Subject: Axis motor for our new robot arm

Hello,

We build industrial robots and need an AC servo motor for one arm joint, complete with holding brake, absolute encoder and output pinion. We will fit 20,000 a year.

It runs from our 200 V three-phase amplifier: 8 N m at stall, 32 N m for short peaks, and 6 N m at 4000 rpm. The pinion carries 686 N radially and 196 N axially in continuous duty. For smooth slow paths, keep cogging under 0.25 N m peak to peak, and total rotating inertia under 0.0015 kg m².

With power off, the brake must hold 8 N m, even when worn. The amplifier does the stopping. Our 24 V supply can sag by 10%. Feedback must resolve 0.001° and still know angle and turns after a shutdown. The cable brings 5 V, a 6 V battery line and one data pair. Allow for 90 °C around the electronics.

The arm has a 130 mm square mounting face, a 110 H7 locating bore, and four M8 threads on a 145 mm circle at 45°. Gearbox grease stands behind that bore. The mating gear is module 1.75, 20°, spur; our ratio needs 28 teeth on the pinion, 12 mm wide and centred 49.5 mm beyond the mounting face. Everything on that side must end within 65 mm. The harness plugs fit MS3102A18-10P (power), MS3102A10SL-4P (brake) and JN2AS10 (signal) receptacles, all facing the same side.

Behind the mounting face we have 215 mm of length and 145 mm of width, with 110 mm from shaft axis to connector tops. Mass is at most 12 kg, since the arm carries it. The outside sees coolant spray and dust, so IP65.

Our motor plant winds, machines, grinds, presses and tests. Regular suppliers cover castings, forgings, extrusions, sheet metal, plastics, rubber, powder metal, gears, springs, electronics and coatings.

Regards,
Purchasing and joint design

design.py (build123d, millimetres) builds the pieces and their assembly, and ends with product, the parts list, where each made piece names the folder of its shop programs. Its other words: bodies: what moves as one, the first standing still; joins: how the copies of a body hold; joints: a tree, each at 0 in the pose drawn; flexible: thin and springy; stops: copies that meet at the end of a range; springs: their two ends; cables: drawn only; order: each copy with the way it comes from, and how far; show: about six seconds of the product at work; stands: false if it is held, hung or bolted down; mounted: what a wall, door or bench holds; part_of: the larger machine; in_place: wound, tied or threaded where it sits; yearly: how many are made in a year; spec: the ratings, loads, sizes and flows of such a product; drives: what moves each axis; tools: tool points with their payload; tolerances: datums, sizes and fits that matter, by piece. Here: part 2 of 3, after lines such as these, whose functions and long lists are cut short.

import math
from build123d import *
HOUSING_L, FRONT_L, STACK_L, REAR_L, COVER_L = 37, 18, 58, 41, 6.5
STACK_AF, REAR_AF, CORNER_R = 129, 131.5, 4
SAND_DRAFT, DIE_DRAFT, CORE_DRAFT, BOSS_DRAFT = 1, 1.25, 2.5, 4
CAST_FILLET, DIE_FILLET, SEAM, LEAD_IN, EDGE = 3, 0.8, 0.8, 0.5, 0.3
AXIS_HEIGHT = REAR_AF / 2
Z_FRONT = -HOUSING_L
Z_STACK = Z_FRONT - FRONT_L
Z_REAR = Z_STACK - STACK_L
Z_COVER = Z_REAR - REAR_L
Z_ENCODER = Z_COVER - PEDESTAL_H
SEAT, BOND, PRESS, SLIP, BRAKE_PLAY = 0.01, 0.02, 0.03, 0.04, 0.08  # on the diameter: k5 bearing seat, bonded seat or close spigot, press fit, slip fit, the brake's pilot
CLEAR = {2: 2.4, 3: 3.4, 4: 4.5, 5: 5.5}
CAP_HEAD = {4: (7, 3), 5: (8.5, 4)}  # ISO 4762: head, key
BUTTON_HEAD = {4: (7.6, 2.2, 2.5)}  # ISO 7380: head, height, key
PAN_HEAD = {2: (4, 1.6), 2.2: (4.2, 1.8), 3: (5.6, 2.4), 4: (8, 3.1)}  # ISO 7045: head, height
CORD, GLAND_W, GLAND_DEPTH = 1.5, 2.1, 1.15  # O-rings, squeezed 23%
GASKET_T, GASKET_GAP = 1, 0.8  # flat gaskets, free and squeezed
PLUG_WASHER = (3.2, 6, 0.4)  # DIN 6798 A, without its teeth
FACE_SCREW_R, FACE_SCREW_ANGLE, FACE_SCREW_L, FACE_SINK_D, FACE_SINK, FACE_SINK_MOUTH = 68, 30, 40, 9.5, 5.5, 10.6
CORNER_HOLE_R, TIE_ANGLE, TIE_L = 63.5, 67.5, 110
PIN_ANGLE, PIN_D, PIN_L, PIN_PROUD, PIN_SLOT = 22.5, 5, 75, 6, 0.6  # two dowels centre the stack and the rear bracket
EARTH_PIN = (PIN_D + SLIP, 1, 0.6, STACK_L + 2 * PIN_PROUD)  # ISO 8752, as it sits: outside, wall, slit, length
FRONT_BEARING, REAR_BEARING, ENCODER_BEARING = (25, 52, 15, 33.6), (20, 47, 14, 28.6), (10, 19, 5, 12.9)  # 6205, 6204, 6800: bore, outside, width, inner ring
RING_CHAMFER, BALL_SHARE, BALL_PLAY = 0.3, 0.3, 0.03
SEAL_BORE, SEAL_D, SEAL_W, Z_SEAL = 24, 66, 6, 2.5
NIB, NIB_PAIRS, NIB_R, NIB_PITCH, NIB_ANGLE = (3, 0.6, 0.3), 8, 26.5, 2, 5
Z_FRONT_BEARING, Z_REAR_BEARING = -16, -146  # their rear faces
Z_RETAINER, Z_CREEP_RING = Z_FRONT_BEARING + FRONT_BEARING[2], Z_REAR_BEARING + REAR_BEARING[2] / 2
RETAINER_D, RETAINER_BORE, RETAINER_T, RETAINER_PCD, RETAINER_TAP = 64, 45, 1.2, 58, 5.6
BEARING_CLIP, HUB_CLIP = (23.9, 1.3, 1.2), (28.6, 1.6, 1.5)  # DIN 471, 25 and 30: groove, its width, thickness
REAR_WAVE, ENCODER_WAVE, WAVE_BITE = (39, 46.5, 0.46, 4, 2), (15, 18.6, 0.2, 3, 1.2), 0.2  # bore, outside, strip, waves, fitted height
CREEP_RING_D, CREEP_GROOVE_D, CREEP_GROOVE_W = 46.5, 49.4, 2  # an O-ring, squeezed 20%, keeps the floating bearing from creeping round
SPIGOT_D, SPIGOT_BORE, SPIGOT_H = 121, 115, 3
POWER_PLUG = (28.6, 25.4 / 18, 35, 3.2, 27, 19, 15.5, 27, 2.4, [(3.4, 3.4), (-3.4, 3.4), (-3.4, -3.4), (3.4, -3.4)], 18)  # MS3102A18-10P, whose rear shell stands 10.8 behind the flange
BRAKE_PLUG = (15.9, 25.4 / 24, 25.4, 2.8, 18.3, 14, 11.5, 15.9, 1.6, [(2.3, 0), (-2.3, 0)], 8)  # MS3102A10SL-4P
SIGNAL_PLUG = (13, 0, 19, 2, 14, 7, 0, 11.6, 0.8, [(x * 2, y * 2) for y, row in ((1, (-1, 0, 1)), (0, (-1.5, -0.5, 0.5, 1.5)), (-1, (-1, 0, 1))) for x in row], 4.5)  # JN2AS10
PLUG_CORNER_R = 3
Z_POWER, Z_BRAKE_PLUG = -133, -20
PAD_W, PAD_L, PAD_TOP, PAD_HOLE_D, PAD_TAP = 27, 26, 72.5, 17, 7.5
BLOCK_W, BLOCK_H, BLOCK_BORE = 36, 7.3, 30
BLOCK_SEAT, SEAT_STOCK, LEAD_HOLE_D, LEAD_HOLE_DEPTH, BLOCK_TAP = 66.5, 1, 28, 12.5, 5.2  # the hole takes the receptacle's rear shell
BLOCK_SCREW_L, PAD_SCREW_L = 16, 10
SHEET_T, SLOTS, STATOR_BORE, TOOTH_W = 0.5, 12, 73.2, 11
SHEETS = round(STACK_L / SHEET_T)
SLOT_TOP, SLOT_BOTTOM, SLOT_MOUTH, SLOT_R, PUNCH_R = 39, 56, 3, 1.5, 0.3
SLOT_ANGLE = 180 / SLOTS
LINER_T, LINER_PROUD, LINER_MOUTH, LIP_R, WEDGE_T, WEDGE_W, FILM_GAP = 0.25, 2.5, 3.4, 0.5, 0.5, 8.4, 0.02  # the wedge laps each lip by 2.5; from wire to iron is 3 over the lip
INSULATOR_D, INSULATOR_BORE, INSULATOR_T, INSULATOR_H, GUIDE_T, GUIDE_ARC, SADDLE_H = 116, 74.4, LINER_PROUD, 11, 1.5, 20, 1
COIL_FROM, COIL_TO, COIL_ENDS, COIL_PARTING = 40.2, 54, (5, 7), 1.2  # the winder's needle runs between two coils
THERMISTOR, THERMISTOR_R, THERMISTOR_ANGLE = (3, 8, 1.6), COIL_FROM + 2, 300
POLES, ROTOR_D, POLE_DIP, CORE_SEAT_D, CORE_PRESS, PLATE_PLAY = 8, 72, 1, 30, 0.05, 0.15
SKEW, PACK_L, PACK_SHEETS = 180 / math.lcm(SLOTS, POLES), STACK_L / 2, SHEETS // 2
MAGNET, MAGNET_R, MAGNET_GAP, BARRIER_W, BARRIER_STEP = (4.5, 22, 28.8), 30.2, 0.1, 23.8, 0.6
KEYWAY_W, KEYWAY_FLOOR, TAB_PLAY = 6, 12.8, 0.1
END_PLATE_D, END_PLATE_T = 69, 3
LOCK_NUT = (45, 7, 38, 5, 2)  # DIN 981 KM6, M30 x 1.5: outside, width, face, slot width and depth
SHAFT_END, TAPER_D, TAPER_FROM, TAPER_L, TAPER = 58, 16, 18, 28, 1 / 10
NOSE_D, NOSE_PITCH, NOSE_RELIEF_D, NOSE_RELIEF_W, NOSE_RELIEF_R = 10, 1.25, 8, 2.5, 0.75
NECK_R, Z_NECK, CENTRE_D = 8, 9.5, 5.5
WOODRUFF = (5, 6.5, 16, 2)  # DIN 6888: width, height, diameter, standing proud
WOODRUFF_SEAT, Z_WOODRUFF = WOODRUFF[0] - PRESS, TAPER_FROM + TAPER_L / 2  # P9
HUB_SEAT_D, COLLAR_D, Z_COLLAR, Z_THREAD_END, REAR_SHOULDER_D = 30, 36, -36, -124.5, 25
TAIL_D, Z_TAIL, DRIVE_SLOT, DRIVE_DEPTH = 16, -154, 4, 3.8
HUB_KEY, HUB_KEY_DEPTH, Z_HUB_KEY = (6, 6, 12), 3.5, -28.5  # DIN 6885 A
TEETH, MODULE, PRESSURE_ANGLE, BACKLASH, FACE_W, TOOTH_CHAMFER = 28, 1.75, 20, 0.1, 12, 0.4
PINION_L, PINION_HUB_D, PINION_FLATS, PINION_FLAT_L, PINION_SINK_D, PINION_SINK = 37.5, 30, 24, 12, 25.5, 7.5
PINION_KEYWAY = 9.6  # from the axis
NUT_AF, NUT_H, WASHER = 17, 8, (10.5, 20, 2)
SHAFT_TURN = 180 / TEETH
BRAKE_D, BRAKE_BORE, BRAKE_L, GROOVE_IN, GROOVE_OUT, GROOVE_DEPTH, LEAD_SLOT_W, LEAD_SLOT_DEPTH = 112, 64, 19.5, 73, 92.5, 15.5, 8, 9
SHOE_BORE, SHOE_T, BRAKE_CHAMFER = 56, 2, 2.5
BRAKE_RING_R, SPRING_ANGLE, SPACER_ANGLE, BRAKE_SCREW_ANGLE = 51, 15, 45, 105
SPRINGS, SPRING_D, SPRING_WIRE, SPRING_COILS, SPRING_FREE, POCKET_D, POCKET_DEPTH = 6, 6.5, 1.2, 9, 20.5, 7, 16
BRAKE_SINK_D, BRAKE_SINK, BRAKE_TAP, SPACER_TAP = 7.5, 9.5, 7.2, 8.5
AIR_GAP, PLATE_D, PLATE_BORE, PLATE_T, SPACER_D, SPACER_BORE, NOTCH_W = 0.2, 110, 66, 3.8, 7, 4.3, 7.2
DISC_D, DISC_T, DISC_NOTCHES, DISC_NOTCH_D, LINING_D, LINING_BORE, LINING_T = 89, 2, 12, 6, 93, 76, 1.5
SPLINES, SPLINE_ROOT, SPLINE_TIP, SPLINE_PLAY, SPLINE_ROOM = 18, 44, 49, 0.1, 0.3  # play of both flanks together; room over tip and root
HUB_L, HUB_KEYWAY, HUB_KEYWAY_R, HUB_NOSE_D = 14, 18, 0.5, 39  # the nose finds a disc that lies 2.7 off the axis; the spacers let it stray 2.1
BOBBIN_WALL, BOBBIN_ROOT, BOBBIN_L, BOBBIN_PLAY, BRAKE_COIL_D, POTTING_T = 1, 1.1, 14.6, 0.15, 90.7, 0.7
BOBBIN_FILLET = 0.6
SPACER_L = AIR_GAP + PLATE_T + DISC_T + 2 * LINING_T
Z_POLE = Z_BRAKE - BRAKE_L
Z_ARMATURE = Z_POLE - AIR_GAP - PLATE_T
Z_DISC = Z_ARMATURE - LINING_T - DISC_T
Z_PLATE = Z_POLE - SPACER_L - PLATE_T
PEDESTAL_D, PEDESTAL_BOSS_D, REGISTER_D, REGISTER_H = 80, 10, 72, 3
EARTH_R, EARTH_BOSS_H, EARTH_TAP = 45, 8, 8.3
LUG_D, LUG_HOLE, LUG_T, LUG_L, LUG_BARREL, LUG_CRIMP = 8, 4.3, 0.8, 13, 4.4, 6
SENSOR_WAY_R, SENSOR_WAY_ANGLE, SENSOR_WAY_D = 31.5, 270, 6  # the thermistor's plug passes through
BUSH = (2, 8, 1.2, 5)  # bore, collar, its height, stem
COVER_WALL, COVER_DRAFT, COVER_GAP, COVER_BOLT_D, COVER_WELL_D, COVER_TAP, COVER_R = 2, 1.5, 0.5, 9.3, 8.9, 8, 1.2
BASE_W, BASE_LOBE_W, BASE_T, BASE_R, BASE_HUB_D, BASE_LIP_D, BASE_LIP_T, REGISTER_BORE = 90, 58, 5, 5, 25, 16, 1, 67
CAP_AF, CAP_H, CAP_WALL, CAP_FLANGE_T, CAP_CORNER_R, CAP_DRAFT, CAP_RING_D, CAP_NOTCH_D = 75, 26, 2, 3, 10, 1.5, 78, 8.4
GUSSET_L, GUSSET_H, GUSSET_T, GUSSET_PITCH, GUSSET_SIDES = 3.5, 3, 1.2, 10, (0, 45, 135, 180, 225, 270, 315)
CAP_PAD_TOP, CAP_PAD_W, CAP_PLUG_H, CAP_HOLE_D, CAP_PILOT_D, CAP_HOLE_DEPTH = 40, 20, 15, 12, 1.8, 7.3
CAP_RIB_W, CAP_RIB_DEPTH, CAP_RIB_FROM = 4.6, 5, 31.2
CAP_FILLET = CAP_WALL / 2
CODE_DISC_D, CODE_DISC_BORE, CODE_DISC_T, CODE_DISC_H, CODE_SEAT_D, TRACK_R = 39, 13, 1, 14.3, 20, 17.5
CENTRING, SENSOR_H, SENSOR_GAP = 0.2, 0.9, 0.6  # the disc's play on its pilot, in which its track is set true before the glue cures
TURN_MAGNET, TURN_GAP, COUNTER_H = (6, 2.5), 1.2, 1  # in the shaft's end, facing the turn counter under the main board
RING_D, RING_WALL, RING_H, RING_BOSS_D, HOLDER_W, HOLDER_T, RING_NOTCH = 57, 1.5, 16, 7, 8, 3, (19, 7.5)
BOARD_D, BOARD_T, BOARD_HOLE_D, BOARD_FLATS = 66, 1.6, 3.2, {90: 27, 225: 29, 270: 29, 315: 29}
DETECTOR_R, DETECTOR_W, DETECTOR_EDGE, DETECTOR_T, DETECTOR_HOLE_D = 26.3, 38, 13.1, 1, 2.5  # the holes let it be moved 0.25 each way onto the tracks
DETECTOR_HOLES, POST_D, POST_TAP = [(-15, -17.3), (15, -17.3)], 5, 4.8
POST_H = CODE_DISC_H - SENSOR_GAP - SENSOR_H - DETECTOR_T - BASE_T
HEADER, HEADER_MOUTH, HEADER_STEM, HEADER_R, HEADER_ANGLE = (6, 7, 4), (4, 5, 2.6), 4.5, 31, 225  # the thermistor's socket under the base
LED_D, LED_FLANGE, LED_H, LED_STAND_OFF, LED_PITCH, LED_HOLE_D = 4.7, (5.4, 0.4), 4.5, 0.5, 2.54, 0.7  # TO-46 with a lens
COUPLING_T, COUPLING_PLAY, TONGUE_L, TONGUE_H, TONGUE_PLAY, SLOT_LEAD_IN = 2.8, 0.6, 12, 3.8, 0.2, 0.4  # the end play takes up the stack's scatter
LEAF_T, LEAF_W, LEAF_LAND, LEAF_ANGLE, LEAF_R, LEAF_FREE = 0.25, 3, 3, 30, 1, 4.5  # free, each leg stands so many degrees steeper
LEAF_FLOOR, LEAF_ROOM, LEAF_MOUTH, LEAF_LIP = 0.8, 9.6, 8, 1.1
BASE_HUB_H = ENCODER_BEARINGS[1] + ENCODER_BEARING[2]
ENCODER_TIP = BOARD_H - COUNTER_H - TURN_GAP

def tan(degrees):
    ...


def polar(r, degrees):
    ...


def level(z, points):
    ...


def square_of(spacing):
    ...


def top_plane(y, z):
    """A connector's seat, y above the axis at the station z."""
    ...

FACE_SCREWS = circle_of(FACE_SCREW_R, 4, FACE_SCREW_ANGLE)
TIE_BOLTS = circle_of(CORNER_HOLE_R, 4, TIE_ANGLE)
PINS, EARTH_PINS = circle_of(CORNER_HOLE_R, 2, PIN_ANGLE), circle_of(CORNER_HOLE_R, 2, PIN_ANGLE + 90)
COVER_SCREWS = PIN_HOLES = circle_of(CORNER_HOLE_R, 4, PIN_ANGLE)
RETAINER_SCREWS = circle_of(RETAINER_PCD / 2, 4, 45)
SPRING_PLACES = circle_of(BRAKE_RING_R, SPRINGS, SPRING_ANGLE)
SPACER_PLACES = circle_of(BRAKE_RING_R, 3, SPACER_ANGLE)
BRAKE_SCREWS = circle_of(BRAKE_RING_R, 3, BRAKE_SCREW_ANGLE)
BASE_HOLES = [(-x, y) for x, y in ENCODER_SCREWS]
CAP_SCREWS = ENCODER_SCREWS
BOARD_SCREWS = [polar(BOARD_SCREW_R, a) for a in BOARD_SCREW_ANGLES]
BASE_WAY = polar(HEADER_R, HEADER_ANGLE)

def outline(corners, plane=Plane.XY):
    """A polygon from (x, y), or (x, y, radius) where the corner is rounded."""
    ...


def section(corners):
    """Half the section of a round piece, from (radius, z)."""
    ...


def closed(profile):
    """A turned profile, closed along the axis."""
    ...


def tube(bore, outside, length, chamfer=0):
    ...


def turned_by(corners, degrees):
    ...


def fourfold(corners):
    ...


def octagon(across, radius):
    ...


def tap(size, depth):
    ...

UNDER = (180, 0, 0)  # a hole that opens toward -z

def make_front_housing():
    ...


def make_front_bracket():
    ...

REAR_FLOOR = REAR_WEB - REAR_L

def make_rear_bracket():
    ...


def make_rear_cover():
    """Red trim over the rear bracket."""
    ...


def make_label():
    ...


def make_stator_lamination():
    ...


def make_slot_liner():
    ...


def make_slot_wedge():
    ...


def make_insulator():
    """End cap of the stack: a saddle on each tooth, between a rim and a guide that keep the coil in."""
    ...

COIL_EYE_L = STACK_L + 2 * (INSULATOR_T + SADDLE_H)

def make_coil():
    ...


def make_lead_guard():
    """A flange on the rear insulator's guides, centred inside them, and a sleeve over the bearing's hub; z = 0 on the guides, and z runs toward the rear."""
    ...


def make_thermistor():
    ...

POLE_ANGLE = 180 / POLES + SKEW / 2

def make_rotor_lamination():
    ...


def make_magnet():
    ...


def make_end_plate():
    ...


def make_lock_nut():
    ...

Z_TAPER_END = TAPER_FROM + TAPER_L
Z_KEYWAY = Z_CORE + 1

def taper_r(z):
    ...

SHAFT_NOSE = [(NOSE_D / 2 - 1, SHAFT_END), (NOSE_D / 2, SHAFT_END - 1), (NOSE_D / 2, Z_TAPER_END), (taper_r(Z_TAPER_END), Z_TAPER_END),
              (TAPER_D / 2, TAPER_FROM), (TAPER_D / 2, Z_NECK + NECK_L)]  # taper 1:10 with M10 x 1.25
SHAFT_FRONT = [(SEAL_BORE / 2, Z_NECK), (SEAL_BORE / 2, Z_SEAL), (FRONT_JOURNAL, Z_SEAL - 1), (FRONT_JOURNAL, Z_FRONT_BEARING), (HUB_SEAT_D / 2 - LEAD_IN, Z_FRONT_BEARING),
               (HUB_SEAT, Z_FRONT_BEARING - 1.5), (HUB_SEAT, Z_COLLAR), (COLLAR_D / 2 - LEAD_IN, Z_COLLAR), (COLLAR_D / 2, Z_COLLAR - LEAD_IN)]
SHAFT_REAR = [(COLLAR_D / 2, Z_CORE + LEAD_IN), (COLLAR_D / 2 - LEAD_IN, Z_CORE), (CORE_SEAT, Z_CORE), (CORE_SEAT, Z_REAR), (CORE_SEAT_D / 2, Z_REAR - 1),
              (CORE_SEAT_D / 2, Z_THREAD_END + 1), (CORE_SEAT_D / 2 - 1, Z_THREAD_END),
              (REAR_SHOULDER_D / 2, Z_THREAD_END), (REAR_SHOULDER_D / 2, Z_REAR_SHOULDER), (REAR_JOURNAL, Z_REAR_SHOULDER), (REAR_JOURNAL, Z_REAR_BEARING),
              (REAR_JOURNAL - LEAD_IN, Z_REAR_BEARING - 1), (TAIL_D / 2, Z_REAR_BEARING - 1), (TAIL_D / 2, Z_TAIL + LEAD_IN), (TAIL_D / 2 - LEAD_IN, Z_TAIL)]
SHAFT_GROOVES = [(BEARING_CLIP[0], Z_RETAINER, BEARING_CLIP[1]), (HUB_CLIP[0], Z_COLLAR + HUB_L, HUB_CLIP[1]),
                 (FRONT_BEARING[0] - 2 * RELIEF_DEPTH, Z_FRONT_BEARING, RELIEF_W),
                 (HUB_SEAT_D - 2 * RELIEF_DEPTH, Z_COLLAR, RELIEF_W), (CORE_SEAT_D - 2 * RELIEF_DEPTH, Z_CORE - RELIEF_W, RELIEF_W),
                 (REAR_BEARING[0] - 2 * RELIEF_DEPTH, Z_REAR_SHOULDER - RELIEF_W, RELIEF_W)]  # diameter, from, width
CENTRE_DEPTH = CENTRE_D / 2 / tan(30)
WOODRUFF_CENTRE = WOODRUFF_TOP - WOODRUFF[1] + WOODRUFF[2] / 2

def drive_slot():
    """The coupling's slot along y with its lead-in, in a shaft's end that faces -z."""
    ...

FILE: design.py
def make_shaft():
    with BuildPart() as shaft:
        with BuildSketch(Plane.XZ):
            with BuildLine():
                Polyline((0, SHAFT_END - CENTRE_DEPTH), (CENTRE_D / 2, SHAFT_END), *SHAFT_NOSE)
                RadiusArc(SHAFT_NOSE[-1], SHAFT_FRONT[0], -NECK_R)
                Polyline(*SHAFT_FRONT, *SHAFT_REAR, (CENTRE_D / 2, Z_TAIL), (0, Z_TAIL + CENTRE_DEPTH), (0, SHAFT_END - CENTRE_DEPTH))
            make_face()
            for d, z, width in SHAFT_GROOVES:
                with Locations((d / 2, z)):
                    Rectangle(COLLAR_D / 2, width, align=Align.MIN, mode=Mode.SUBTRACT)
            with Locations((NOSE_RELIEF_D / 2, Z_TAPER_END)):  # the thread's relief
                RectangleRounded(TAPER_D, NOSE_RELIEF_W, NOSE_RELIEF_R, align=Align.MIN, mode=Mode.SUBTRACT)
        revolve(axis=Axis.Z)
        with BuildSketch(Plane.YZ):  # Woodruff seat
            with Locations((WOODRUFF_CENTRE, Z_WOODRUFF)):
                Circle(WOODRUFF[2] / 2)
        extrude(amount=WOODRUFF_SEAT / 2, both=True, mode=Mode.SUBTRACT)
        with BuildSketch(top_plane(HUB_SEAT_D / 2 - HUB_KEY_DEPTH, Z_HUB_KEY)):  # the brake hub's key
            SlotOverall(HUB_KEY[2], HUB_KEY[0], rotation=90)
        extrude(amount=HUB_KEY[1], mode=Mode.SUBTRACT)
        with BuildSketch(top_plane(KEYWAY_FLOOR, (Z_KEYWAY + Z_THREAD_END) / 2)):  # for the laminations' tabs
            SlotCenterToCenter(Z_KEYWAY - Z_THREAD_END, KEYWAY_W, rotation=90)
        extrude(amount=KEYWAY_W, mode=Mode.SUBTRACT)
        with Locations((0, 0, Z_TAIL)):  # drives the encoder
            add(drive_slot(), mode=Mode.SUBTRACT)
    return shaft.part


TIP_D = MODULE * (TEETH + 2)
PINION_OUTSIDE = [(PINION_HUB_D / 2 - LEAD_IN, 0), (PINION_HUB_D / 2, LEAD_IN), (PINION_HUB_D / 2, PINION_L - FACE_W), (TIP_D / 2 - 2 * TOOTH_CHAMFER, PINION_L - FACE_W),
                  (TIP_D / 2, PINION_L - FACE_W + TOOTH_CHAMFER), (TIP_D / 2, PINION_L - TOOTH_CHAMFER), (TIP_D / 2 - 2 * TOOTH_CHAMFER, PINION_L)]
PINION_FLOOR = PINION_L - PINION_SINK
PINION_SINK_PROFILE = [(PINION_SINK_D / 2 + 0.3, PINION_L), (PINION_SINK_D / 2, PINION_L - 0.3), (PINION_SINK_D / 2, PINION_FLOOR)]
PINION_TAPER = [(taper_r(TAPER_FROM + PINION_FLOOR), PINION_FLOOR), (taper_r(TAPER_FROM + LEAD_IN), LEAD_IN), (TAPER_D / 2 + LEAD_IN, 0)]


def tooth_gap():
    """The gap between two involute teeth, about the x axis."""
    pitch = MODULE * TEETH / 2
    base, root = pitch * math.cos(math.radians(PRESSURE_ANGLE)), pitch - 1.25 * MODULE
    involute = lambda r: math.degrees(math.sqrt(r * r / base / base - 1) - math.acos(base / r))
    at_pitch = 90 / TEETH + math.degrees(BACKLASH / 2 / pitch)
    flank = [polar(r, at_pitch - involute(pitch) + involute(r)) for r in (base + (TIP_D / 2 + 0.2 - base) * (k / 5) ** 1.5 for k in range(6))]
    foot = (root, flank[0][1] - 0.3 * MODULE)
    with BuildSketch() as gap:
        with BuildLine():
            Spline(*flank)
            TangentArc(foot, flank[0], tangent=(0, 1))
            mirror(about=Plane.XZ)
            Line(foot, (foot[0], -foot[1]))
            Polyline(flank[-1], (TIP_D / 2 + 1, 0), (flank[-1][0], -flank[-1][1]))
        make_face()
    return gap.sketch


def make_pinion():
    with BuildPart() as pinion:
        revolve(section([*PINION_OUTSIDE, *PINION_SINK_PROFILE, *PINION_TAPER]), Axis.Z)
        with BuildSketch(Plane.XY.offset(PINION_L)):
            with PolarLocations(0, TEETH, 180 / TEETH):
                add(tooth_gap())
        extrude(amount=-FACE_W, mode=Mode.SUBTRACT)
        with PolarLocations(PINION_FLATS / 2, 2, 90):  # spanner flats
            Box(PINION_HUB_D, PINION_HUB_D, PINION_FLAT_L, align=(Align.MIN, Align.CENTER, Align.MIN), mode=Mode.SUBTRACT)
        Box(PINION_KEYWAY, WOODRUFF[0] + SLIP, PINION_L, align=(Align.MIN, Align.CENTER, Align.MIN), mode=Mode.SUBTRACT)  # keyway
    return pinion.part


def make_woodruff_key():
    with BuildPart() as key:
        with BuildSketch(Plane.YZ):
            Circle(WOODRUFF[2] / 2)
            with Locations((WOODRUFF[1] - WOODRUFF[2] / 2, 0)):
                Rectangle(WOODRUFF[2], WOODRUFF[2], align=(Align.MIN, Align.CENTER), mode=Mode.SUBTRACT)
        extrude(amount=WOODRUFF[0] / 2, both=True)
    return key.part


def make_hub_key():
    with BuildPart() as key:
        with BuildSketch():
            SlotOverall(HUB_KEY[2], HUB_KEY[0], rotation=90)
        extrude(amount=HUB_KEY[1])
    return key.part


def make_shaft_nut():
    corner = NUT_AF / 2 / math.cos(math.radians(30))
    bevel = (corner - NUT_AF / 2 + 0.5) * tan(30)
    with BuildPart() as nut:
        with BuildSketch():
            RegularPolygon(corner, 6)
        extrude(amount=NUT_H)
        revolve(section([(NOSE_D / 2 + 0.4, 0), (NUT_AF / 2 - 0.3, 0), (corner + 0.2, bevel), (corner + 0.2, NUT_H - bevel), (NUT_AF / 2 - 0.3, NUT_H),
                         (NOSE_D / 2 + 0.4, NUT_H), (NOSE_D / 2, NUT_H - 0.4), (NOSE_D / 2, 0.4)]), Axis.Z, mode=Mode.INTERSECT)
    return nut.part


# ---------------------------------------------------------------- bearings and seals
def make_ring(bore, outside, length, chamfer=0):
    with BuildPart() as ring:
        revolve(tube(bore, outside, length, chamfer), Axis.Z)
    return ring.part


def ball_track(bearing, play=0):
    bore, outside, width, _ = bearing
    with BuildSketch(Plane.XZ) as track:
        with Locations(((bore + outside) / 4, width / 2)):
            Circle(BALL_SHARE * (outside - bore) / 2 + play)
    return track.sketch


def make_inner_ring(bearing):
    with BuildPart() as ring:
        revolve(tube(bearing[0], bearing[3], bearing[2], RING_CHAMFER), Axis.Z)
        revolve(ball_track(bearing, BALL_PLAY), Axis.Z, mode=Mode.SUBTRACT)
    return ring.part


def make_outer_ring(bearing):
    with BuildPart() as ring:
        revolve(tube(bearing[3] + RING_CHAMFER, bearing[1], bearing[2], RING_CHAMFER), Axis.Z)
        revolve(ball_track(bearing), Axis.Z)
    return ring.part


def make_o_ring(bore):
    with BuildPart() as ring:
        Torus((bore + CORD) / 2, CORD / 2)
    return ring.part


def make_shaft_seal():
    """Rubber-covered wide lip seal."""
    lip, rim = SEAL_BORE / 2, SEAL_D / 2
    with BuildPart() as seal:
        revolve(section([(rim - 2, 0), (rim - 0.5, 0), (rim + 0.1, 0.8), (rim + 0.1, SEAL_W - 0.6), (rim - 0.6, SEAL_W), (rim - 3.5, SEAL_W), (rim - 4, SEAL_W - 0.4),
                         (lip + 7, SEAL_W - 0.4), (lip + 6.5, SEAL_W), (lip + 5.5, SEAL_W), (lip + 4.5, SEAL_W - 0.8), (lip + 4.3, 2.2), (lip + 2.8, 2.2), (lip + 2.6, SEAL_W - 0.5),
                         (lip + 0.8, SEAL_W - 0.5), (lip - 0.2, SEAL_W - 1.6), (lip + 1, 2.5), (lip + 0.1, 0.3), (lip + 0.6, 0), (lip + 2, 0.8), (lip + 5.5, 0.8),
                         (lip + 7, SEAL_W - 2.2), (rim - 2, SEAL_W - 2.2)]), Axis.Z)
        with BuildSketch(Plane.XY.offset(SEAL_W - 0.4)):
            with PolarLocations(NIB_R, NIB_PAIRS, NIB_ANGLE):
                with GridLocations(0, NIB_PITCH, 1, 2):
                    Rectangle(*NIB[:2])
        extrude(amount=NIB[2])
    return seal.part


def make_retainer():
    with BuildPart() as retainer:
        with BuildSketch():
            Circle(RETAINER_D / 2)
            Circle(RETAINER_BORE / 2, mode=Mode.SUBTRACT)
            with Locations(*RETAINER_SCREWS):
                Circle(CLEAR[3] / 2, mode=Mode.SUBTRACT)
        extrude(amount=RETAINER_T)
    return retainer.part


def make_circlip(size):
    groove, _, thick = size
    with BuildPart() as clip:
        with BuildSketch():
            with Locations((0, -0.6)):
                Circle(groove / 2 + 2.4)
            with GridLocations(5.6, 0, 2, 1):
                with Locations((0, groove / 2 + 1.8)):
                    Circle(2.2)
                    Circle(1, mode=Mode.SUBTRACT)
            Circle(groove / 2, mode=Mode.SUBTRACT)
            Rectangle(1.6, groove, align=(Align.CENTER, Align.MIN), mode=Mode.SUBTRACT)
        extrude(amount=thick)
    return clip.part


def make_wave_washer(size):
    bore, outside, strip, waves, fitted = size
    rise, steps = fitted + WAVE_BITE - strip, 6 * waves
    with BuildPart() as washer:
        for half in range(2):
            for k in range(steps + 1):
                angle = 180 * (half + k / steps)
                with BuildSketch(Plane.XZ.rotated((0, 0, angle))):
                    with Locations((bore / 2, rise * (1 - math.cos(math.radians(waves * angle))) / 2)):
                        Rectangle((outside - bore) / 2, strip, align=Align.MIN)
            loft()
    return washer.part


# ---------------------------------------------------------------- brake
BRAKE_OUTSIDE = [((BRAKE_D - BRAKE_PLAY) / 2 - SEAM, BRAKE_L), ((BRAKE_D - BRAKE_PLAY) / 2, BRAKE_L - SEAM), ((BRAKE_D - BRAKE_PLAY) / 2, BRAKE_L / 2), (BRAKE_D / 2 - LEAD_IN, BRAKE_L / 2 - 1), (BRAKE_D / 2 - LEAD_IN, 0)]
BRAKE_INSIDE = [(BRAKE_BORE / 2 + BRAKE_CHAMFER, BRAKE_L), (BRAKE_BORE / 2, BRAKE_L - BRAKE_CHAMFER), (BRAKE_BORE / 2, SHOE_T + 1), (SHOE_BORE / 2, SHOE_T), (SHOE_BORE / 2, 0)]


def make_brake_body():
    """The magnet's pot; z = 0 is its pole face, where a shoe widens the inner pole behind the housing's hub."""
    with BuildPart() as body:
        revolve(section([*BRAKE_OUTSIDE, *BRAKE_INSIDE[::-1]]), Axis.Z)
        revolve(tube(GROOVE_IN, GROOVE_OUT, GROOVE_DEPTH), Axis.Z, mode=Mode.SUBTRACT)
        with Locations((0, (GROOVE_IN + GROOVE_OUT) / 4)):
            Box(LEAD_SLOT_W, BRAKE_D / 2, LEAD_SLOT_DEPTH, align=(Align.CENTER, Align.MIN, Align.MIN), mode=Mode.SUBTRACT)
        with Locations(*[Location((x, y, 0), UNDER) for x, y in SPRING_PLACES]):
            Hole(POCKET_D / 2, POCKET_DEPTH)
        with Locations(*[Location((x, y, 0), UNDER) for x, y in BRAKE_SCREWS]):
            CounterBoreHole(CLEAR[4] / 2, BRAKE_SINK_D / 2, BRAKE_SINK, BRAKE_L)
        with Locations(*SPACER_PLACES):
            add(tap(4, SPACER_TAP), rotation=UNDER, mode=Mode.SUBTRACT)
    return body.part


BOBBIN_IN, BOBBIN_OUT = GROOVE_IN / 2 + BOBBIN_PLAY, GROOVE_OUT / 2 - BOBBIN_PLAY
BOBBIN_CORE = BOBBIN_IN + BOBBIN_ROOT


def make_bobbin():
    """The wall runs evenly round both corners, from the core into the flanges."""
    mouth, outer = BOBBIN_IN + 0.1, BOBBIN_FILLET + BOBBIN_WALL
    with BuildPart() as bobbin:
        revolve(section([(mouth, 0, outer), (BOBBIN_OUT, 0), (BOBBIN_OUT, BOBBIN_WALL), (BOBBIN_CORE, BOBBIN_ROOT, BOBBIN_FILLET), (BOBBIN_CORE, BOBBIN_L - BOBBIN_ROOT, BOBBIN_FILLET),
                         (BOBBIN_OUT, BOBBIN_L - BOBBIN_WALL), (BOBBIN_OUT, BOBBIN_L), (mouth, BOBBIN_L, outer), (BOBBIN_IN, BOBBIN_L / 2)]), Axis.Z)
    return bobbin.part


def make_brake_coil():
    length = BOBBIN_L - 2 * BOBBIN_ROOT
    with BuildPart() as coil:
        revolve(section([(BOBBIN_CORE, 0, BOBBIN_FILLET), (BRAKE_COIL_D / 2, 0), (BRAKE_COIL_D / 2, length), (BOBBIN_CORE, length, BOBBIN_FILLET)]), Axis.Z)
    return coil.part


def make_brake_spring():
    return make_ring(SPRING_D - 2 * SPRING_WIRE, SPRING_D, POCKET_DEPTH + AIR_GAP)


def make_armature():
    with BuildPart() as armature:
        with BuildSketch():
            Circle(PLATE_D / 2)
            Circle(SHOE_BORE / 2, mode=Mode.SUBTRACT)
            with PolarLocations(BRAKE_RING_R + NOTCH_W / 2, 3, SPACER_ANGLE):  # the spacers take the braking torque here
                SlotCenterToCenter(NOTCH_W, NOTCH_W, mode=Mode.SUBTRACT)
        extrude(amount=PLATE_T)
    return armature.part


def make_brake_plate():
    with BuildPart() as plate:
        revolve(tube(PLATE_BORE, PLATE_D, PLATE_T), Axis.Z)
        with Locations(*SPACER_PLACES):
            Hole(CLEAR[4] / 2)
    return plate.part


def make_spacer():
    return make_ring(SPACER_BORE, SPACER_D, SPACER_L)


def spline_corners(play=0, room=0):
    """The hub's spline, or with play and room the disc's, whose flanks are parallel to the hub's."""
    step = 360 / SPLINES
    (x0, y0), (x1, y1) = polar(SPLINE_ROOT / 2, 0.32 * step), polar(SPLINE_TIP / 2, 0.18 * step)
    flank = [(x + room, y + room * (y1 - y0) / (x1 - x0) + play / 2) for x, y in ((x0, y0), (x1, y1))]
    tooth = [(x, -y, 0.4) for x, y in flank] + [(x, y, 0.4) for x, y in flank[::-1]]
    return [p for k in range(SPLINES) for p in turned_by(tooth, 90 + k * step)]


HUB_CONE_L = (SPLINE_TIP - HUB_NOSE_D) / 2 - EDGE
HUB_NOSE = [(HUB_NOSE_D / 2, HUB_L), (SPLINE_TIP / 2 - EDGE, HUB_L - HUB_CONE_L), (SPLINE_TIP, HUB_L - HUB_CONE_L)]


def hub_keyway():
    half = (HUB_KEY[0] + SLIP) / 2
    return outline([(half, 0), (half, HUB_KEYWAY, HUB_KEYWAY_R), (-half, HUB_KEYWAY, HUB_KEYWAY_R), (-half, 0)])


def make_brake_hub():
    with BuildPart() as hub:
        extrude(outline(spline_corners()), HUB_L)
        revolve(closed([*HUB_NOSE, (SPLINE_TIP, 0)]), Axis.Z, mode=Mode.INTERSECT)
        with Locations((0, 0, HUB_L)):
            Hole(HUB_SEAT_D / 2)
        extrude(hub_keyway(), HUB_L, mode=Mode.SUBTRACT)
    return hub.part


def disc_rim():
    """The steel core's outline, whose notches key the lining."""
    with BuildSketch() as rim:
        Circle(DISC_D / 2)
        with PolarLocations(DISC_D / 2, DISC_NOTCHES):
            Circle(DISC_NOTCH_D / 2, mode=Mode.SUBTRACT)
        fillet(rim.vertices(), DISC_T / 2)
    return rim.sketch


def make_brake_disc():
    with BuildPart() as disc:
        extrude(disc_rim(), DISC_T)
        extrude(outline(spline_corners(SPLINE_PLAY, SPLINE_ROOM)), DISC_T, mode=Mode.SUBTRACT)
    return disc.part


def lining_moulding(stock=0):
    with BuildPart() as lining:
        with Locations((0, 0, -LINING_T - stock)):
            add(make_ring(LINING_BORE, LINING_D, DISC_T + 2 * (LINING_T + stock)))
        extrude(disc_rim(), DISC_T, mode=Mode.SUBTRACT)
    return lining.part


def make_lining():
    """Both friction faces in one, pressed round the core's rim and then trued on it; z = 0 on the core."""
    return lining_moulding()


# ---------------------------------------------------------------- connectors
def make_connector_block():
    with BuildPart() as block:
        with BuildSketch():
            RectangleRounded(BLOCK_W, BLOCK_W, PLUG_CORNER_R)
        extrude(amount=BLOCK_H, taper=2)
        with BuildSketch():
            Circle(BLOCK_BORE / 2)
            with Locations(*square_of(POWER_PLUG[4])):
                Circle(CLEAR[3] / 2 + 0.4)
        extrude(amount=BLOCK_H, taper=3, mode=Mode.SUBTRACT)
    return block.part


def make_gasket(plug):
    with BuildPart() as gasket:
        with BuildSketch():
            RectangleRounded(plug[2], plug[2], PLUG_CORNER_R)
            Circle(plug[7] / 2 + 0.2, mode=Mode.SUBTRACT)
            with Locations(*square_of(plug[4])):
                Circle(plug_hole(plug) / 2, mode=Mode.SUBTRACT)
        extrude(amount=GASKET_T)
    return gasket.part


def plug_hole(plug):
    return 3.2 if plug[1] else 2.4


def make_receptacle(plug):
    """Keyed shell on a square flange, with insert, pins and solder cups; z = 0 is the flange's underside."""
    d, pitch, flange, thick, spacing, height, threaded, rear, pin, pins, deep = plug
    top, r = thick + height, d / 2
    crests = [top - 1.2 - k * pitch for k in range(int((threaded - 1.2) / pitch))] if pitch else []
    ridges = [p for z in crests for p in ((r, z), (r, z - pitch / 8), (r - 0.55 * pitch, z - pitch * 9 / 16))]
    with BuildPart() as receptacle:
        with BuildSketch():
            RectangleRounded(flange, flange, PLUG_CORNER_R)
            with Locations(*square_of(spacing)):
                Circle(plug_hole(plug) / 2, mode=Mode.SUBTRACT)
        extrude(amount=thick)
        revolve(closed([(r - 0.7, top), *(ridges or [(r, top - 0.7)]), (r, top - max(threaded, 1)), (r, thick)]), Axis.Z)
        Cylinder(rear / 2, 0.6 * deep, align=(Align.CENTER, Align.CENTER, Align.MAX))
        with BuildSketch(Plane.XY.offset(top)):
            Circle(r - 0.075 * d - 0.6)
            with Locations((0, r - 0.075 * d - 0.6)):
                Rectangle(0.08 * d, 0.08 * d, mode=Mode.SUBTRACT)
        extrude(amount=-0.7 * height, mode=Mode.SUBTRACT)
        with BuildSketch(Plane.XY.offset(-deep)):
            with Locations(*pins):
                Circle(pin / 2)
        extrude(amount=deep + top - 0.2 * height)
    return receptacle.part


def make_earth_lug():
    with BuildPart() as lug:
        with BuildSketch():
            Circle(LUG_D / 2)
            Rectangle(LUG_D / 2, LUG_L - LUG_D / 2, align=(Align.CENTER, Align.MIN))
            Circle(LUG_HOLE / 2, mode=Mode.SUBTRACT)
        extrude(amount=LUG_T)
        with BuildSketch(Plane.XZ.offset(-LUG_L)):
            with Locations((0, LUG_BARREL / 2)):
                Circle(LUG_BARREL / 2)
        extrude(amount=LUG_CRIMP)
    return lug.part


# ---------------------------------------------------------------- encoder
BASE_REGISTER = [((REGISTER_D - SLIP) / 2 - LEAD_IN, -REGISTER_H), ((REGISTER_D - SLIP) / 2, LEAD_IN - REGISTER_H), ((REGISTER_D - SLIP) / 2, 0)]
BASE_BORE = (ENCODER_BEARING[1] + BOND) / 2
BASE_SEAT = [(BASE_BORE + EDGE, BASE_HUB_H), (BASE_BORE, BASE_HUB_H - EDGE), (BASE_BORE, BASE_LIP_T), (BASE_LIP_D / 2, BASE_LIP_T), (BASE_LIP_D / 2, -1)]


def base_corners():
    a, b = BASE_W / 2, BASE_LOBE_W / 2
    return fourfold([(a, b, BASE_R), (b + 6, b, BASE_R - 1), (b, b + 6, BASE_R - 1), (b, a, BASE_R)])


def encoder_base_casting(stock=0):
    with BuildPart() as casting:
        extrude(outline(base_corners(), Plane.XY.offset(BASE_T)), -BASE_T - stock, taper=CORE_DRAFT)
        with BuildSketch(Plane.XY.offset(BASE_T)):
            Circle(BASE_HUB_D / 2)
        extrude(amount=BASE_HUB_H - BASE_T + stock, taper=BOSS_DRAFT)
        with BuildSketch(Plane.XY.offset(BASE_T)):
            with Locations(*DETECTOR_HOLES):
                Circle(POST_D / 2 + 0.4)
        extrude(amount=POST_H, taper=BOSS_DRAFT)
        with BuildSketch(Plane.XY.offset(BASE_T)):
            Circle(CAP_RING_D / 2 + GLAND_W - 0.1)
            Circle(CAP_RING_D / 2 - 0.1, mode=Mode.SUBTRACT)
        extrude(amount=-GLAND_DEPTH, mode=Mode.SUBTRACT)
    return casting.part


def base_hollow(stock=0):
    return section([(0, -REGISTER_H - stock), (REGISTER_BORE / 2 + (REGISTER_H + stock) * tan(6), -REGISTER_H - stock), (REGISTER_BORE / 2, 0), (BASE_HUB_D / 2, 0), (BASE_HUB_D / 2 - 1, -1), (0, -1)])


def make_encoder_base():
    with BuildPart() as base:
        add(encoder_base_casting())
        revolve(closed(BASE_REGISTER), Axis.Z)
        revolve(base_hollow(), Axis.Z, mode=Mode.SUBTRACT)
        revolve(closed(BASE_SEAT), Axis.Z, mode=Mode.SUBTRACT)
        with Locations(*level(BASE_T, BASE_HOLES)):
            Hole(CLEAR[4] / 2, BASE_T)
        with Locations(*level(BASE_T, CAP_SCREWS + BOARD_SCREWS)):
            Hole(3 / 2, BASE_T)
        with Locations((*BASE_WAY, BASE_T)):
            Hole(HEADER_STEM / 2, BASE_T)
        with Locations(*level(BASE_T + POST_H, DETECTOR_HOLES)):
            add(tap(2, POST_TAP), mode=Mode.SUBTRACT)
    return base.part

ENCODER_SHAFT_END = Z_ENCODER - Z_TAIL + COUPLING_T + 2 * COUPLING_PLAY
ENCODER_JOURNAL = (ENCODER_BEARING[0] - BOND) / 2
CODE_PILOT = (CODE_DISC_BORE - CENTRING) / 2
ENCODER_SHAFT = [(ENCODER_JOURNAL - LEAD_IN, ENCODER_SHAFT_END), (ENCODER_JOURNAL, ENCODER_SHAFT_END + 1), (ENCODER_JOURNAL, BASE_HUB_H), (6.2, BASE_HUB_H), (6.2, BASE_HUB_H + 0.6),
                 (CODE_SEAT_D / 2, BASE_HUB_H + 0.6), (CODE_SEAT_D / 2, CODE_DISC_H), (CODE_PILOT, CODE_DISC_H), (CODE_PILOT, ENCODER_TIP - EDGE), (CODE_PILOT - EDGE, ENCODER_TIP)]
MAGNET_SEAT_D = TURN_MAGNET[0] + 0.1


def make_encoder_shaft():
    with BuildPart() as shaft:
        revolve(closed(ENCODER_SHAFT), Axis.Z)
        with Locations((0, 0, ENCODER_SHAFT_END)):
            add(drive_slot(), rotation=(0, 0, 90), mode=Mode.SUBTRACT)
        with Locations((0, 0, ENCODER_TIP)):
            Hole(MAGNET_SEAT_D / 2, TURN_MAGNET[1])
    return shaft.part


def make_turn_magnet():
    with BuildPart() as magnet:
        Cylinder(TURN_MAGNET[0] / 2, TURN_MAGNET[1], align=(Align.CENTER, Align.CENTER, Align.MAX))
    return magnet.part


def make_code_disc():
    return make_ring(CODE_DISC_BORE, CODE_DISC_D, CODE_DISC_T, 0.2)


TONGUES = [Rot(0, 0, 0), Rot(180, 0, 90)]


def make_coupling():
    """Oldham disc: a tongue on each face, at right angles. One flank of each is square and bears on its slot; the other is free, and has a pocket for a leaf spring."""
    flank, free, top = -DRIVE_SLOT / 2, DRIVE_SLOT / 2 - TONGUE_PLAY, COUPLING_T / 2 + TONGUE_H
    half = [(0, LEAF_ROOM / 2), (free - LEAF_LIP, LEAF_ROOM / 2), (free - LEAF_LIP, LEAF_MOUTH / 2), (DRIVE_SLOT, LEAF_MOUTH / 2)]
    with BuildPart() as tongue:
        with BuildSketch(Plane.XY.offset(COUPLING_T / 2)):
            with Locations((free, 0)):
                Rectangle(DRIVE_SLOT, TONGUE_L, align=(Align.MAX, Align.CENTER))
        extrude(amount=TONGUE_H, taper=1)
        split(bisect_by=Plane.YZ.offset(flank))
        chamfer(tongue.faces().sort_by(Axis.Z)[-1].edges().filter_by(Axis.Y), EDGE)
        extrude(outline([*half, *[(x, -y) for x, y in half[::-1]]], Plane.XY.offset(top)), LEAF_FLOOR - TONGUE_H, mode=Mode.SUBTRACT)
    with BuildPart() as coupling:
        Cylinder(TAIL_D / 2, COUPLING_T)
        with Locations(*TONGUES):
            add(tongue.part)
    return coupling.part


LEAF_LEG = (DRIVE_SLOT / 2 - LEAF_T - LEAF_R * (1 - math.cos(math.radians(LEAF_ANGLE)))) / math.sin(math.radians(LEAF_ANGLE))


def make_coupling_spring():
    """A bridge of strip as it sits: its feet on the pocket's floor at x = 0, its land on the slot's flank."""
    def side(r):
        knee = (DRIVE_SLOT / 2 - LEAF_T - LEAF_R, LEAF_LAND / 2 - LEAF_R * tan(LEAF_ANGLE / 2))
        foot = turned_by([(r, LEAF_LEG)], LEAF_ANGLE)[0]
        return [(knee[0] + r, knee[1] + r * tan(LEAF_ANGLE / 2), r), (knee[0] + foot[0], knee[1] + foot[1])]

    half = [*side(LEAF_R + LEAF_T), *side(LEAF_R)[::-1]]
    with BuildPart() as spring:
        extrude(outline([*half, *[(p[0], -p[1], *p[2:]) for p in half[::-1]]]), LEAF_W)
    return spring.part


def make_lead_bush():
    """z = 0 under its collar."""
    bore, collar, high, stem = BUSH
    r = SENSOR_WAY_D / 2 + 0.05
    with BuildPart() as bush:
        revolve(section([(bore / 2, -high), (collar / 2, -high), (collar / 2, 0), (r, 0), (r, stem - 1), (r - LEAD_IN, stem), (bore / 2, stem)]), Axis.Z)
    return bush.part


def make_header():
    """Two-pin feed-through: its stem is sealed into the base, and its keyed mouth faces along the register."""
    with BuildPart() as header:
        Cylinder((HEADER_STEM - SLIP) / 2, BASE_T + 1, align=(Align.CENTER, Align.CENTER, Align.MIN))
        with Locations((-1, 0, -HEADER[2] / 2)):
            Box(*HEADER)
            with Locations((0, (HEADER_MOUTH[1] - HEADER[1]) / 2, 0)):
                Box(*HEADER_MOUTH, mode=Mode.SUBTRACT)
    return header.part


HOLDER_FROM = RING_H - 1 - HOLDER_T


def ring_notch():
    """Lets the detector's flat cable out."""
    with BuildSketch(Plane.XZ) as notch:
        Trapezoid(*RING_NOTCH, 85, align=(Align.CENTER, Align.MIN))
    return notch.sketch


def make_dust_ring():
    """Shuts the disc in, carries the main board, and holds the light source over the track."""
    outer, inner, lean = RING_D / 2, RING_D / 2 - RING_WALL, tan(0.75)
    with BuildPart() as ring:
        revolve(section([(inner, 0), (outer, 0), (outer - RING_H * lean, RING_H), (inner - (2 * HOLDER_FROM - RING_H) * lean, RING_H), (inner - HOLDER_FROM * lean, HOLDER_FROM)]), Axis.Z)
        with BuildSketch():
            with Locations(*BOARD_SCREWS):
                Circle(RING_BOSS_D / 2)
        extrude(amount=RING_H, taper=0.75)
        with BuildSketch(Plane.XY.offset(HOLDER_FROM)):
            with Locations((0, -TRACK_R)):
                Circle(HOLDER_W / 2)
                Rectangle(HOLDER_W, inner - TRACK_R + 0.3, align=(Align.CENTER, Align.MAX))
                Circle(LED_D / 2 + 0.05, mode=Mode.SUBTRACT)
        extrude(amount=HOLDER_T)
        with BuildSketch():
            with Locations(*BOARD_SCREWS):
                Circle(CLEAR[3] / 2 + 0.1)
        extrude(amount=RING_H, taper=0.5, mode=Mode.SUBTRACT)
        extrude(ring_notch(), RING_D, mode=Mode.SUBTRACT)
    return ring.part


LED_LEADS = [(-LED_PITCH / 2, -TRACK_R), (LED_PITCH / 2, -TRACK_R)]


def make_main_board():
    with BuildPart() as board:
        with BuildSketch():
            Circle(BOARD_D / 2)
            for angle, distance in BOARD_FLATS.items():
                with PolarLocations(distance, 1, angle):
                    Rectangle(BOARD_D, BOARD_D, align=(Align.MIN, Align.CENTER), mode=Mode.SUBTRACT)
            with Locations(*BOARD_SCREWS):
                Circle(BOARD_HOLE_D / 2, mode=Mode.SUBTRACT)
            with Locations(*LED_LEADS):
                Circle(LED_HOLE_D / 2, mode=Mode.SUBTRACT)
        extrude(amount=BOARD_T)
    return board.part


def make_detector_board():
    with BuildPart() as board:
        with BuildSketch():
            Circle(DETECTOR_R)
            with Locations((0, -DETECTOR_EDGE)):
                Rectangle(DETECTOR_W, DETECTOR_R, align=(Align.CENTER, Align.MAX), mode=Mode.INTERSECT)
            with Locations(*DETECTOR_HOLES):
                Circle(DETECTOR_HOLE_D / 2, mode=Mode.SUBTRACT)
        extrude(amount=DETECTOR_T)
    return board.part


def make_light_source():
    """Infrared lamp in a metal can, whose lens makes the light parallel; z = 0 is the back of its flange, and it shines toward -z."""
    flange, thick = LED_FLANGE
    with BuildPart() as lamp:
        revolve(closed([(flange / 2, 0), (flange / 2, -thick), (LED_D / 2, -thick), (LED_D / 2, 1 - LED_H), (2, 1 - LED_H), (2, -LED_H, 0.9)]), Axis.Z)
        with BuildSketch():
            with GridLocations(LED_PITCH, 0, 2, 1):
                Circle(0.23)
        extrude(amount=LED_STAND_OFF + BOARD_T + 1)
    return lamp.part


def make_encoder_cap():
    """z = 0 on the base."""
    lean = tan(CAP_DRAFT)
    with BuildPart() as cap:
        extrude(outline(octagon(CAP_AF, CAP_CORNER_R)), CAP_H, taper=CAP_DRAFT)
        fillet(cap.faces().sort_by(Axis.Z)[-1].edges(), CAP_WALL + CAP_FILLET)
        with BuildSketch():
            add(outline(base_corners()))
            with PolarLocations(0, 4):  # the encoder's screws bear on the base
                with Locations(tuple(v + CAP_NOTCH_D for v in BASE_HOLES[1])):
                    RectangleRounded(3 * CAP_NOTCH_D, 3 * CAP_NOTCH_D, CAP_NOTCH_D / 2, mode=Mode.SUBTRACT)
            with Locations(*CAP_SCREWS):
                Circle(CLEAR[3] / 2, mode=Mode.SUBTRACT)
        extrude(amount=CAP_FLANGE_T)
        with BuildSketch(top_plane(CAP_PAD_TOP, (CAP_H - 1) / 2)):  # the receptacle's pad
            Trapezoid(CAP_PAD_W + 2 * CAP_H * lean, CAP_H - 1, 90 - CAP_DRAFT, rotation=180)
        extrude(amount=CAP_AF / 2 - 2 * CAP_WALL - CAP_PAD_TOP)
        foot = cap.faces().filter_by(Plane.XY).sort_by(Axis.Z)[1].inner_wires().sort_by(SortBy.LENGTH)[-1].edges()
        pad_sides = [edge for edge in cap.edges(Select.NEW) if edge.length > CAP_H / 2 and abs(edge.center().X) > CAP_PAD_W / 2]
        fillet([*foot, *pad_sides], CAP_FILLET)
        with BuildPart(mode=Mode.PRIVATE) as gusset:
            with BuildSketch(Plane.XZ):
                Polygon((CAP_AF / 2 - 1, CAP_FLANGE_T), (CAP_AF / 2 + GUSSET_L, CAP_FLANGE_T), (CAP_AF / 2 - 1, CAP_FLANGE_T + GUSSET_H), align=None)
            extrude(amount=GUSSET_T / 2, both=True)
        for angle in GUSSET_SIDES:
            with Locations(Rot(0, 0, angle)):
                with GridLocations(0, GUSSET_PITCH, 1, 2 if angle % 90 else 3):
                    add(gusset.part)
        extrude(outline(octagon(CAP_AF - 2 * CAP_WALL, CAP_CORNER_R - CAP_WALL)), CAP_H - CAP_WALL, taper=CAP_DRAFT, mode=Mode.SUBTRACT)
        fillet(cap.edges().filter_by_position(Axis.Z, CAP_H - CAP_WALL - 0.1, CAP_H - CAP_WALL + 0.1), CAP_FILLET)
        with Locations(top_plane(CAP_PAD_TOP, CAP_PLUG_H)):
            Hole(CAP_HOLE_D / 2, CAP_HOLE_DEPTH)
        with BuildSketch(Plane.XY.offset(CAP_H - CAP_WALL)):  # behind the receptacle's screws, whose holes stay blind
            with Locations((0, CAP_RIB_FROM + CAP_RIB_DEPTH / 2)):
                with GridLocations(SIGNAL_PLUG[4], 0, 2, 1):
                    Rectangle(CAP_RIB_W, CAP_RIB_DEPTH)
        extrude(amount=CAP_PLUG_H - (SIGNAL_PLUG[4] + CAP_RIB_W) / 2 - CAP_H + CAP_WALL, taper=0.6)
        with Locations(top_plane(CAP_PAD_TOP, CAP_PLUG_H)):
            with Locations(*square_of(SIGNAL_PLUG[4])):
                Hole(CAP_PILOT_D / 2, CAP_HOLE_DEPTH)
    return cap.part


# ---------------------------------------------------------------- screws and pins
def shank(size, length):
    return [(size / 2, 0), (size / 2, 0.12 * size - length), (0.38 * size, -length)]


def make_cap_screw(size, length):
    head, key = CAP_HEAD[size]
    with BuildPart() as screw:
        revolve(closed([(0.45 * head, size), (head / 2, 0.9 * size), (head / 2, 0), *shank(size, length)]), Axis.Z)
        with BuildSketch(Plane.XY.offset(size)):
            RegularPolygon(key / 2, 6, major_radius=False)
        extrude(amount=-0.55 * size, mode=Mode.SUBTRACT)
    return screw.part


def make_button_screw(size, length):
    head, high, key = BUTTON_HEAD[size]
    with BuildPart() as screw:
        revolve(closed([(0.2 * head, high), (0.45 * head, 0.4 * high), (head / 2, 0.15 * high), (head / 2, 0), *shank(size, length)]), Axis.Z)
        with BuildSketch(Plane.XY.offset(high)):
            RegularPolygon(key / 2, 6, major_radius=False)
        extrude(amount=-0.6 * high, mode=Mode.SUBTRACT)
    return screw.part


def make_pan_screw(size, length):
    head, high = PAN_HEAD[size]
    with BuildPart() as screw:
        revolve(closed([(head / 2, high, high / 2), (head / 2, 0), *shank(size, length)]), Axis.Z)
        with BuildSketch(Plane.XY.offset(high)):
            Rectangle(0.55 * head, 0.13 * head)
            Rectangle(0.13 * head, 0.55 * head)
        extrude(amount=-0.6 * high, mode=Mode.SUBTRACT)
    return screw.part


def make_pin():
    with BuildPart() as pin:
        Cylinder(PIN_D / 2, PIN_L, align=(Align.CENTER, Align.CENTER, Align.MIN))
        chamfer(pin.edges().filter_by(GeomType.CIRCLE), LEAD_IN)
    return pin.part


def make_earth_pin():
    outside, wall, slit, length = EARTH_PIN
    r = outside / 2
    with BuildPart() as pin:
        revolve(section([(r - wall, 0), (r - EDGE, 0), (r, 1), (r, length - 1), (r - EDGE, length), (r - wall, length)]), Axis.Z)
        Box(outside, slit, length, align=(Align.MIN, Align.CENTER, Align.MIN), mode=Mode.SUBTRACT)
    return pin.part


# ---------------------------------------------------------------- assembly
MOTOR = Location(Plane((0, 0, AXIS_HEIGHT), x_dir=(0, 1, 0), z_dir=(1, 0, 0)))
ROTOR = MOTOR * Rot(0, 0, SHAFT_TURN)
BACK = Rot(0, 180, 0)
ENCODER = MOTOR * Pos(0, 0, Z_ENCODER) * BACK
ENCODER_ROTOR = ROTOR * Pos(0, 0, Z_ENCODER) * BACK
COUPLING = ROTOR * Pos(0, 0, Z_TAIL - COUPLING_PLAY - COUPLING_T / 2)
PACKS = [ROTOR * Pos(0, 0, Z_STACK - PACK_L / 2), ROTOR * Pos(0, 0, Z_REAR + PACK_L / 2) * BACK]
BLOCK = MOTOR * Location(top_plane(BLOCK_SEAT, Z_POWER))
POWER = BLOCK * Pos(0, 0, BLOCK_H + GASKET_GAP)
BRAKE = MOTOR * Location(top_plane(PAD_TOP + GASKET_GAP, Z_BRAKE_PLUG))
SIGNAL = ENCODER * Location(top_plane(CAP_PAD_TOP + GASKET_GAP, BASE_T + CAP_PLUG_H))
UNDER_FLANGE = Pos(0, 0, -(GASKET_GAP + GASKET_T) / 2)
Z_MIDDLE = Z_STACK - STACK_L / 2
Z_WASHER = TAPER_FROM + PINION_FLOOR
Z_BOBBIN = Z_POLE + GROOVE_DEPTH - BOBBIN_L
Z_EARTH = Z_REAR + REAR_FLOOR + EARTH_BOSS_H
COIL_SLOPE = (COIL_ENDS[1] - COIL_ENDS[0]) / (COIL_TO - COIL_FROM)


def coil_end(r):
    """The station of the coils' rear ends at the radius r."""
    return Z_MIDDLE - COIL_EYE_L / 2 - COIL_ENDS[0] - (r - COIL_FROM) * COIL_SLOPE


def at(z, frame=MOTOR):
    return frame * Pos(0, 0, z)


def each(frame, z, points, turn=Rot(0, 0, 0)):
    return [frame * Pos(x, y, z) * turn for x, y in points]


def around(frame, count, start=0):
    return [frame * Rot(0, 0, start + k * 360 / count) for k in range(count)]


def copies(piece, places):
    return [place * piece for place in places]


if __name__ == "__main__":
    end_plate, insulator = make_end_plate(), make_insulator()
    plug_screws = [each(frame, plug[3], square_of(plug[4])) for frame, plug in ((POWER, POWER_PLUG), (BRAKE, BRAKE_PLUG))]
    assembly = Compound(children=[
        MOTOR * make_front_housing(),  # Front housing-1
        at(Z_STACK) * make_front_bracket(),  # Front bracket-1
        at(Z_REAR) * make_rear_bracket(),  # Rear bracket-1
        at(Z_COVER) * make_rear_cover(),  # Rear cover-1
        *copies(make_cap_screw(5, FACE_SCREW_L), each(MOTOR, -FACE_SINK, FACE_SCREWS)),  # Face screw
        *copies(make_cap_screw(5, TIE_L), each(MOTOR, Z_COVER, TIE_BOLTS, BACK)),  # Tie bolt
        *copies(make_pan_screw(4, 8), each(MOTOR, Z_COVER - COVER_WALL, COVER_SCREWS, BACK)),  # Cover screw
        at(Z_FRONT - GLAND_DEPTH / 2) * make_o_ring(SPIGOT_D),  # Housing O-ring-1
        MOTOR * Location(top_plane(STACK_AF / 2, Z_MIDDLE)) * make_label(),  # Rating label-1

        *copies(make_stator_lamination(), [at(Z_STACK - (k + 1) * SHEET_T) for k in range(SHEETS)]),  # Stator lamination
        *copies(make_pin(), each(MOTOR, Z_REAR - PIN_PROUD, PINS)),  # Stack pin
        *copies(make_earth_pin(), each(MOTOR, Z_REAR - PIN_PROUD, EARTH_PINS)),  # Earth pin
        *copies(make_slot_liner(), around(at(Z_REAR - LINER_PROUD), SLOTS, SLOT_ANGLE)),  # Slot liner
        *copies(make_slot_wedge(), [p * Pos(SLOT_TOP + LINER_T + 2 * FILM_GAP, 0, 0) * Rot(0, 90, 0) for p in around(at(Z_MIDDLE), SLOTS, SLOT_ANGLE)]),  # Slot wedge
        *copies(insulator, [at(Z_STACK), at(Z_REAR) * BACK]),  # Stator insulator
        *copies(make_coil(), around(at(Z_MIDDLE), SLOTS)),  # Stator coil
        MOTOR * Rot(0, 0, THERMISTOR_ANGLE) * Pos(THERMISTOR_R, 0, coil_end(THERMISTOR_R)) * Rot(0, 180 + math.degrees(math.atan(COIL_SLOPE)), 0) * make_thermistor(),  # Thermistor-1
        at(Z_REAR - INSULATOR_H) * BACK * make_lead_guard(),  # Lead guard-1

        ROTOR * make_shaft(),  # Shaft-1
        *copies(make_rotor_lamination(), [at(way * (PACK_L / 2 - (k + 0.5) * SHEET_T) - SHEET_T / 2, pack) for pack, way in zip(PACKS, (1, -1)) for k in range(PACK_SHEETS)]),  # Rotor lamination
        *copies(make_magnet(), [p * Pos(MAGNET_R, 0, 0) for pack in PACKS for p in around(pack, POLES, POLE_ANGLE)]),  # Rotor magnet
        *copies(end_plate, [at(Z_STACK, ROTOR), at(Z_REAR - END_PLATE_T, ROTOR)]),  # Rotor end plate
        at(Z_REAR - END_PLATE_T - LOCK_NUT[1], ROTOR) * make_lock_nut(),  # Rotor nut-1
        at(Z_FRONT_BEARING) * make_inner_ring(FRONT_BEARING),  # Front bearing inner ring-1
        at(Z_FRONT_BEARING) * make_outer_ring(FRONT_BEARING),  # Front bearing outer ring-1
        at(Z_REAR_BEARING) * make_inner_ring(REAR_BEARING),  # Rear bearing inner ring-1
        at(Z_REAR_BEARING) * make_outer_ring(REAR_BEARING),  # Rear bearing outer ring-1
        at(Z_REAR_BEARING - REAR_WAVE[4] - WAVE_BITE / 2) * make_wave_washer(REAR_WAVE),  # Wave washer-1
        at(Z_CREEP_RING) * make_o_ring(CREEP_RING_D),  # Bearing O-ring-1
        at(Z_RETAINER, ROTOR) * make_circlip(BEARING_CLIP),  # Circlip-1
        at(Z_RETAINER) * make_retainer(),  # Bearing retainer-1
        *copies(make_pan_screw(3, 6), each(MOTOR, Z_RETAINER + RETAINER_T, RETAINER_SCREWS)),  # Retainer screw
        at(Z_SEAL) * make_shaft_seal(),  # Shaft seal-1
        ROTOR * Pos(0, WOODRUFF_CENTRE, Z_WOODRUFF) * make_woodruff_key(),  # Woodruff key-1
        at(TAPER_FROM, ROTOR) * Rot(0, 0, 90) * make_pinion(),  # Pinion-1
        at(Z_WASHER) * make_ring(*WASHER),  # Pinion washer-1
        at(Z_WASHER + WASHER[2]) * make_shaft_nut(),  # Pinion nut-1

        at(Z_POLE) * make_brake_body(),  # Brake magnet body-1
        *copies(make_cap_screw(4, 16), each(MOTOR, Z_POLE + BRAKE_SINK, BRAKE_SCREWS, BACK)),  # Brake body screw
        at(Z_BOBBIN) * make_bobbin(),  # Brake bobbin-1
        at(Z_BOBBIN + BOBBIN_ROOT) * make_brake_coil(),  # Brake coil-1
        at(Z_BOBBIN - POTTING_T) * make_ring(GROOVE_IN, GROOVE_OUT, POTTING_T),  # Brake potting-1
        *copies(make_brake_spring(), each(MOTOR, Z_POLE - AIR_GAP, SPRING_PLACES)),  # Brake spring
        at(Z_ARMATURE) * make_armature(),  # Brake armature-1
        at(Z_DISC, ROTOR) * make_brake_disc(),  # Brake disc-1
        at(Z_DISC, ROTOR) * make_lining(),  # Brake lining-1
        *copies(make_spacer(), each(MOTOR, Z_POLE - SPACER_L, SPACER_PLACES)),  # Brake spacer
        at(Z_PLATE) * make_brake_plate(),  # Brake plate-1
        *copies(make_button_screw(4, 20), each(MOTOR, Z_PLATE, SPACER_PLACES, BACK)),  # Brake plate screw
        at(Z_COLLAR, ROTOR) * make_brake_hub(),  # Brake hub-1
        ROTOR * Location(top_plane(HUB_SEAT_D / 2 - HUB_KEY_DEPTH, Z_HUB_KEY)) * make_hub_key(),  # Hub key-1
        at(Z_COLLAR + HUB_L, ROTOR) * Rot(0, 0, 180) * make_circlip(HUB_CLIP),  # Hub circlip-1

        BLOCK * make_connector_block(),  # Connector block-1
        POWER * UNDER_FLANGE * make_gasket(POWER_PLUG),  # Power gasket-1
        POWER * make_receptacle(POWER_PLUG),  # Power receptacle-1
        *copies(make_pan_screw(3, BLOCK_SCREW_L), [at(PLUG_WASHER[2], place) for place in plug_screws[0]]),  # Power receptacle screw
        BRAKE * UNDER_FLANGE * make_gasket(BRAKE_PLUG),  # Brake gasket-1
        BRAKE * make_receptacle(BRAKE_PLUG),  # Brake receptacle-1
        *copies(make_pan_screw(3, PAD_SCREW_L), [at(PLUG_WASHER[2], place) for place in plug_screws[1]]),  # Brake receptacle screw
        *copies(make_ring(*PLUG_WASHER), plug_screws[0] + plug_screws[1]),  # Receptacle washer
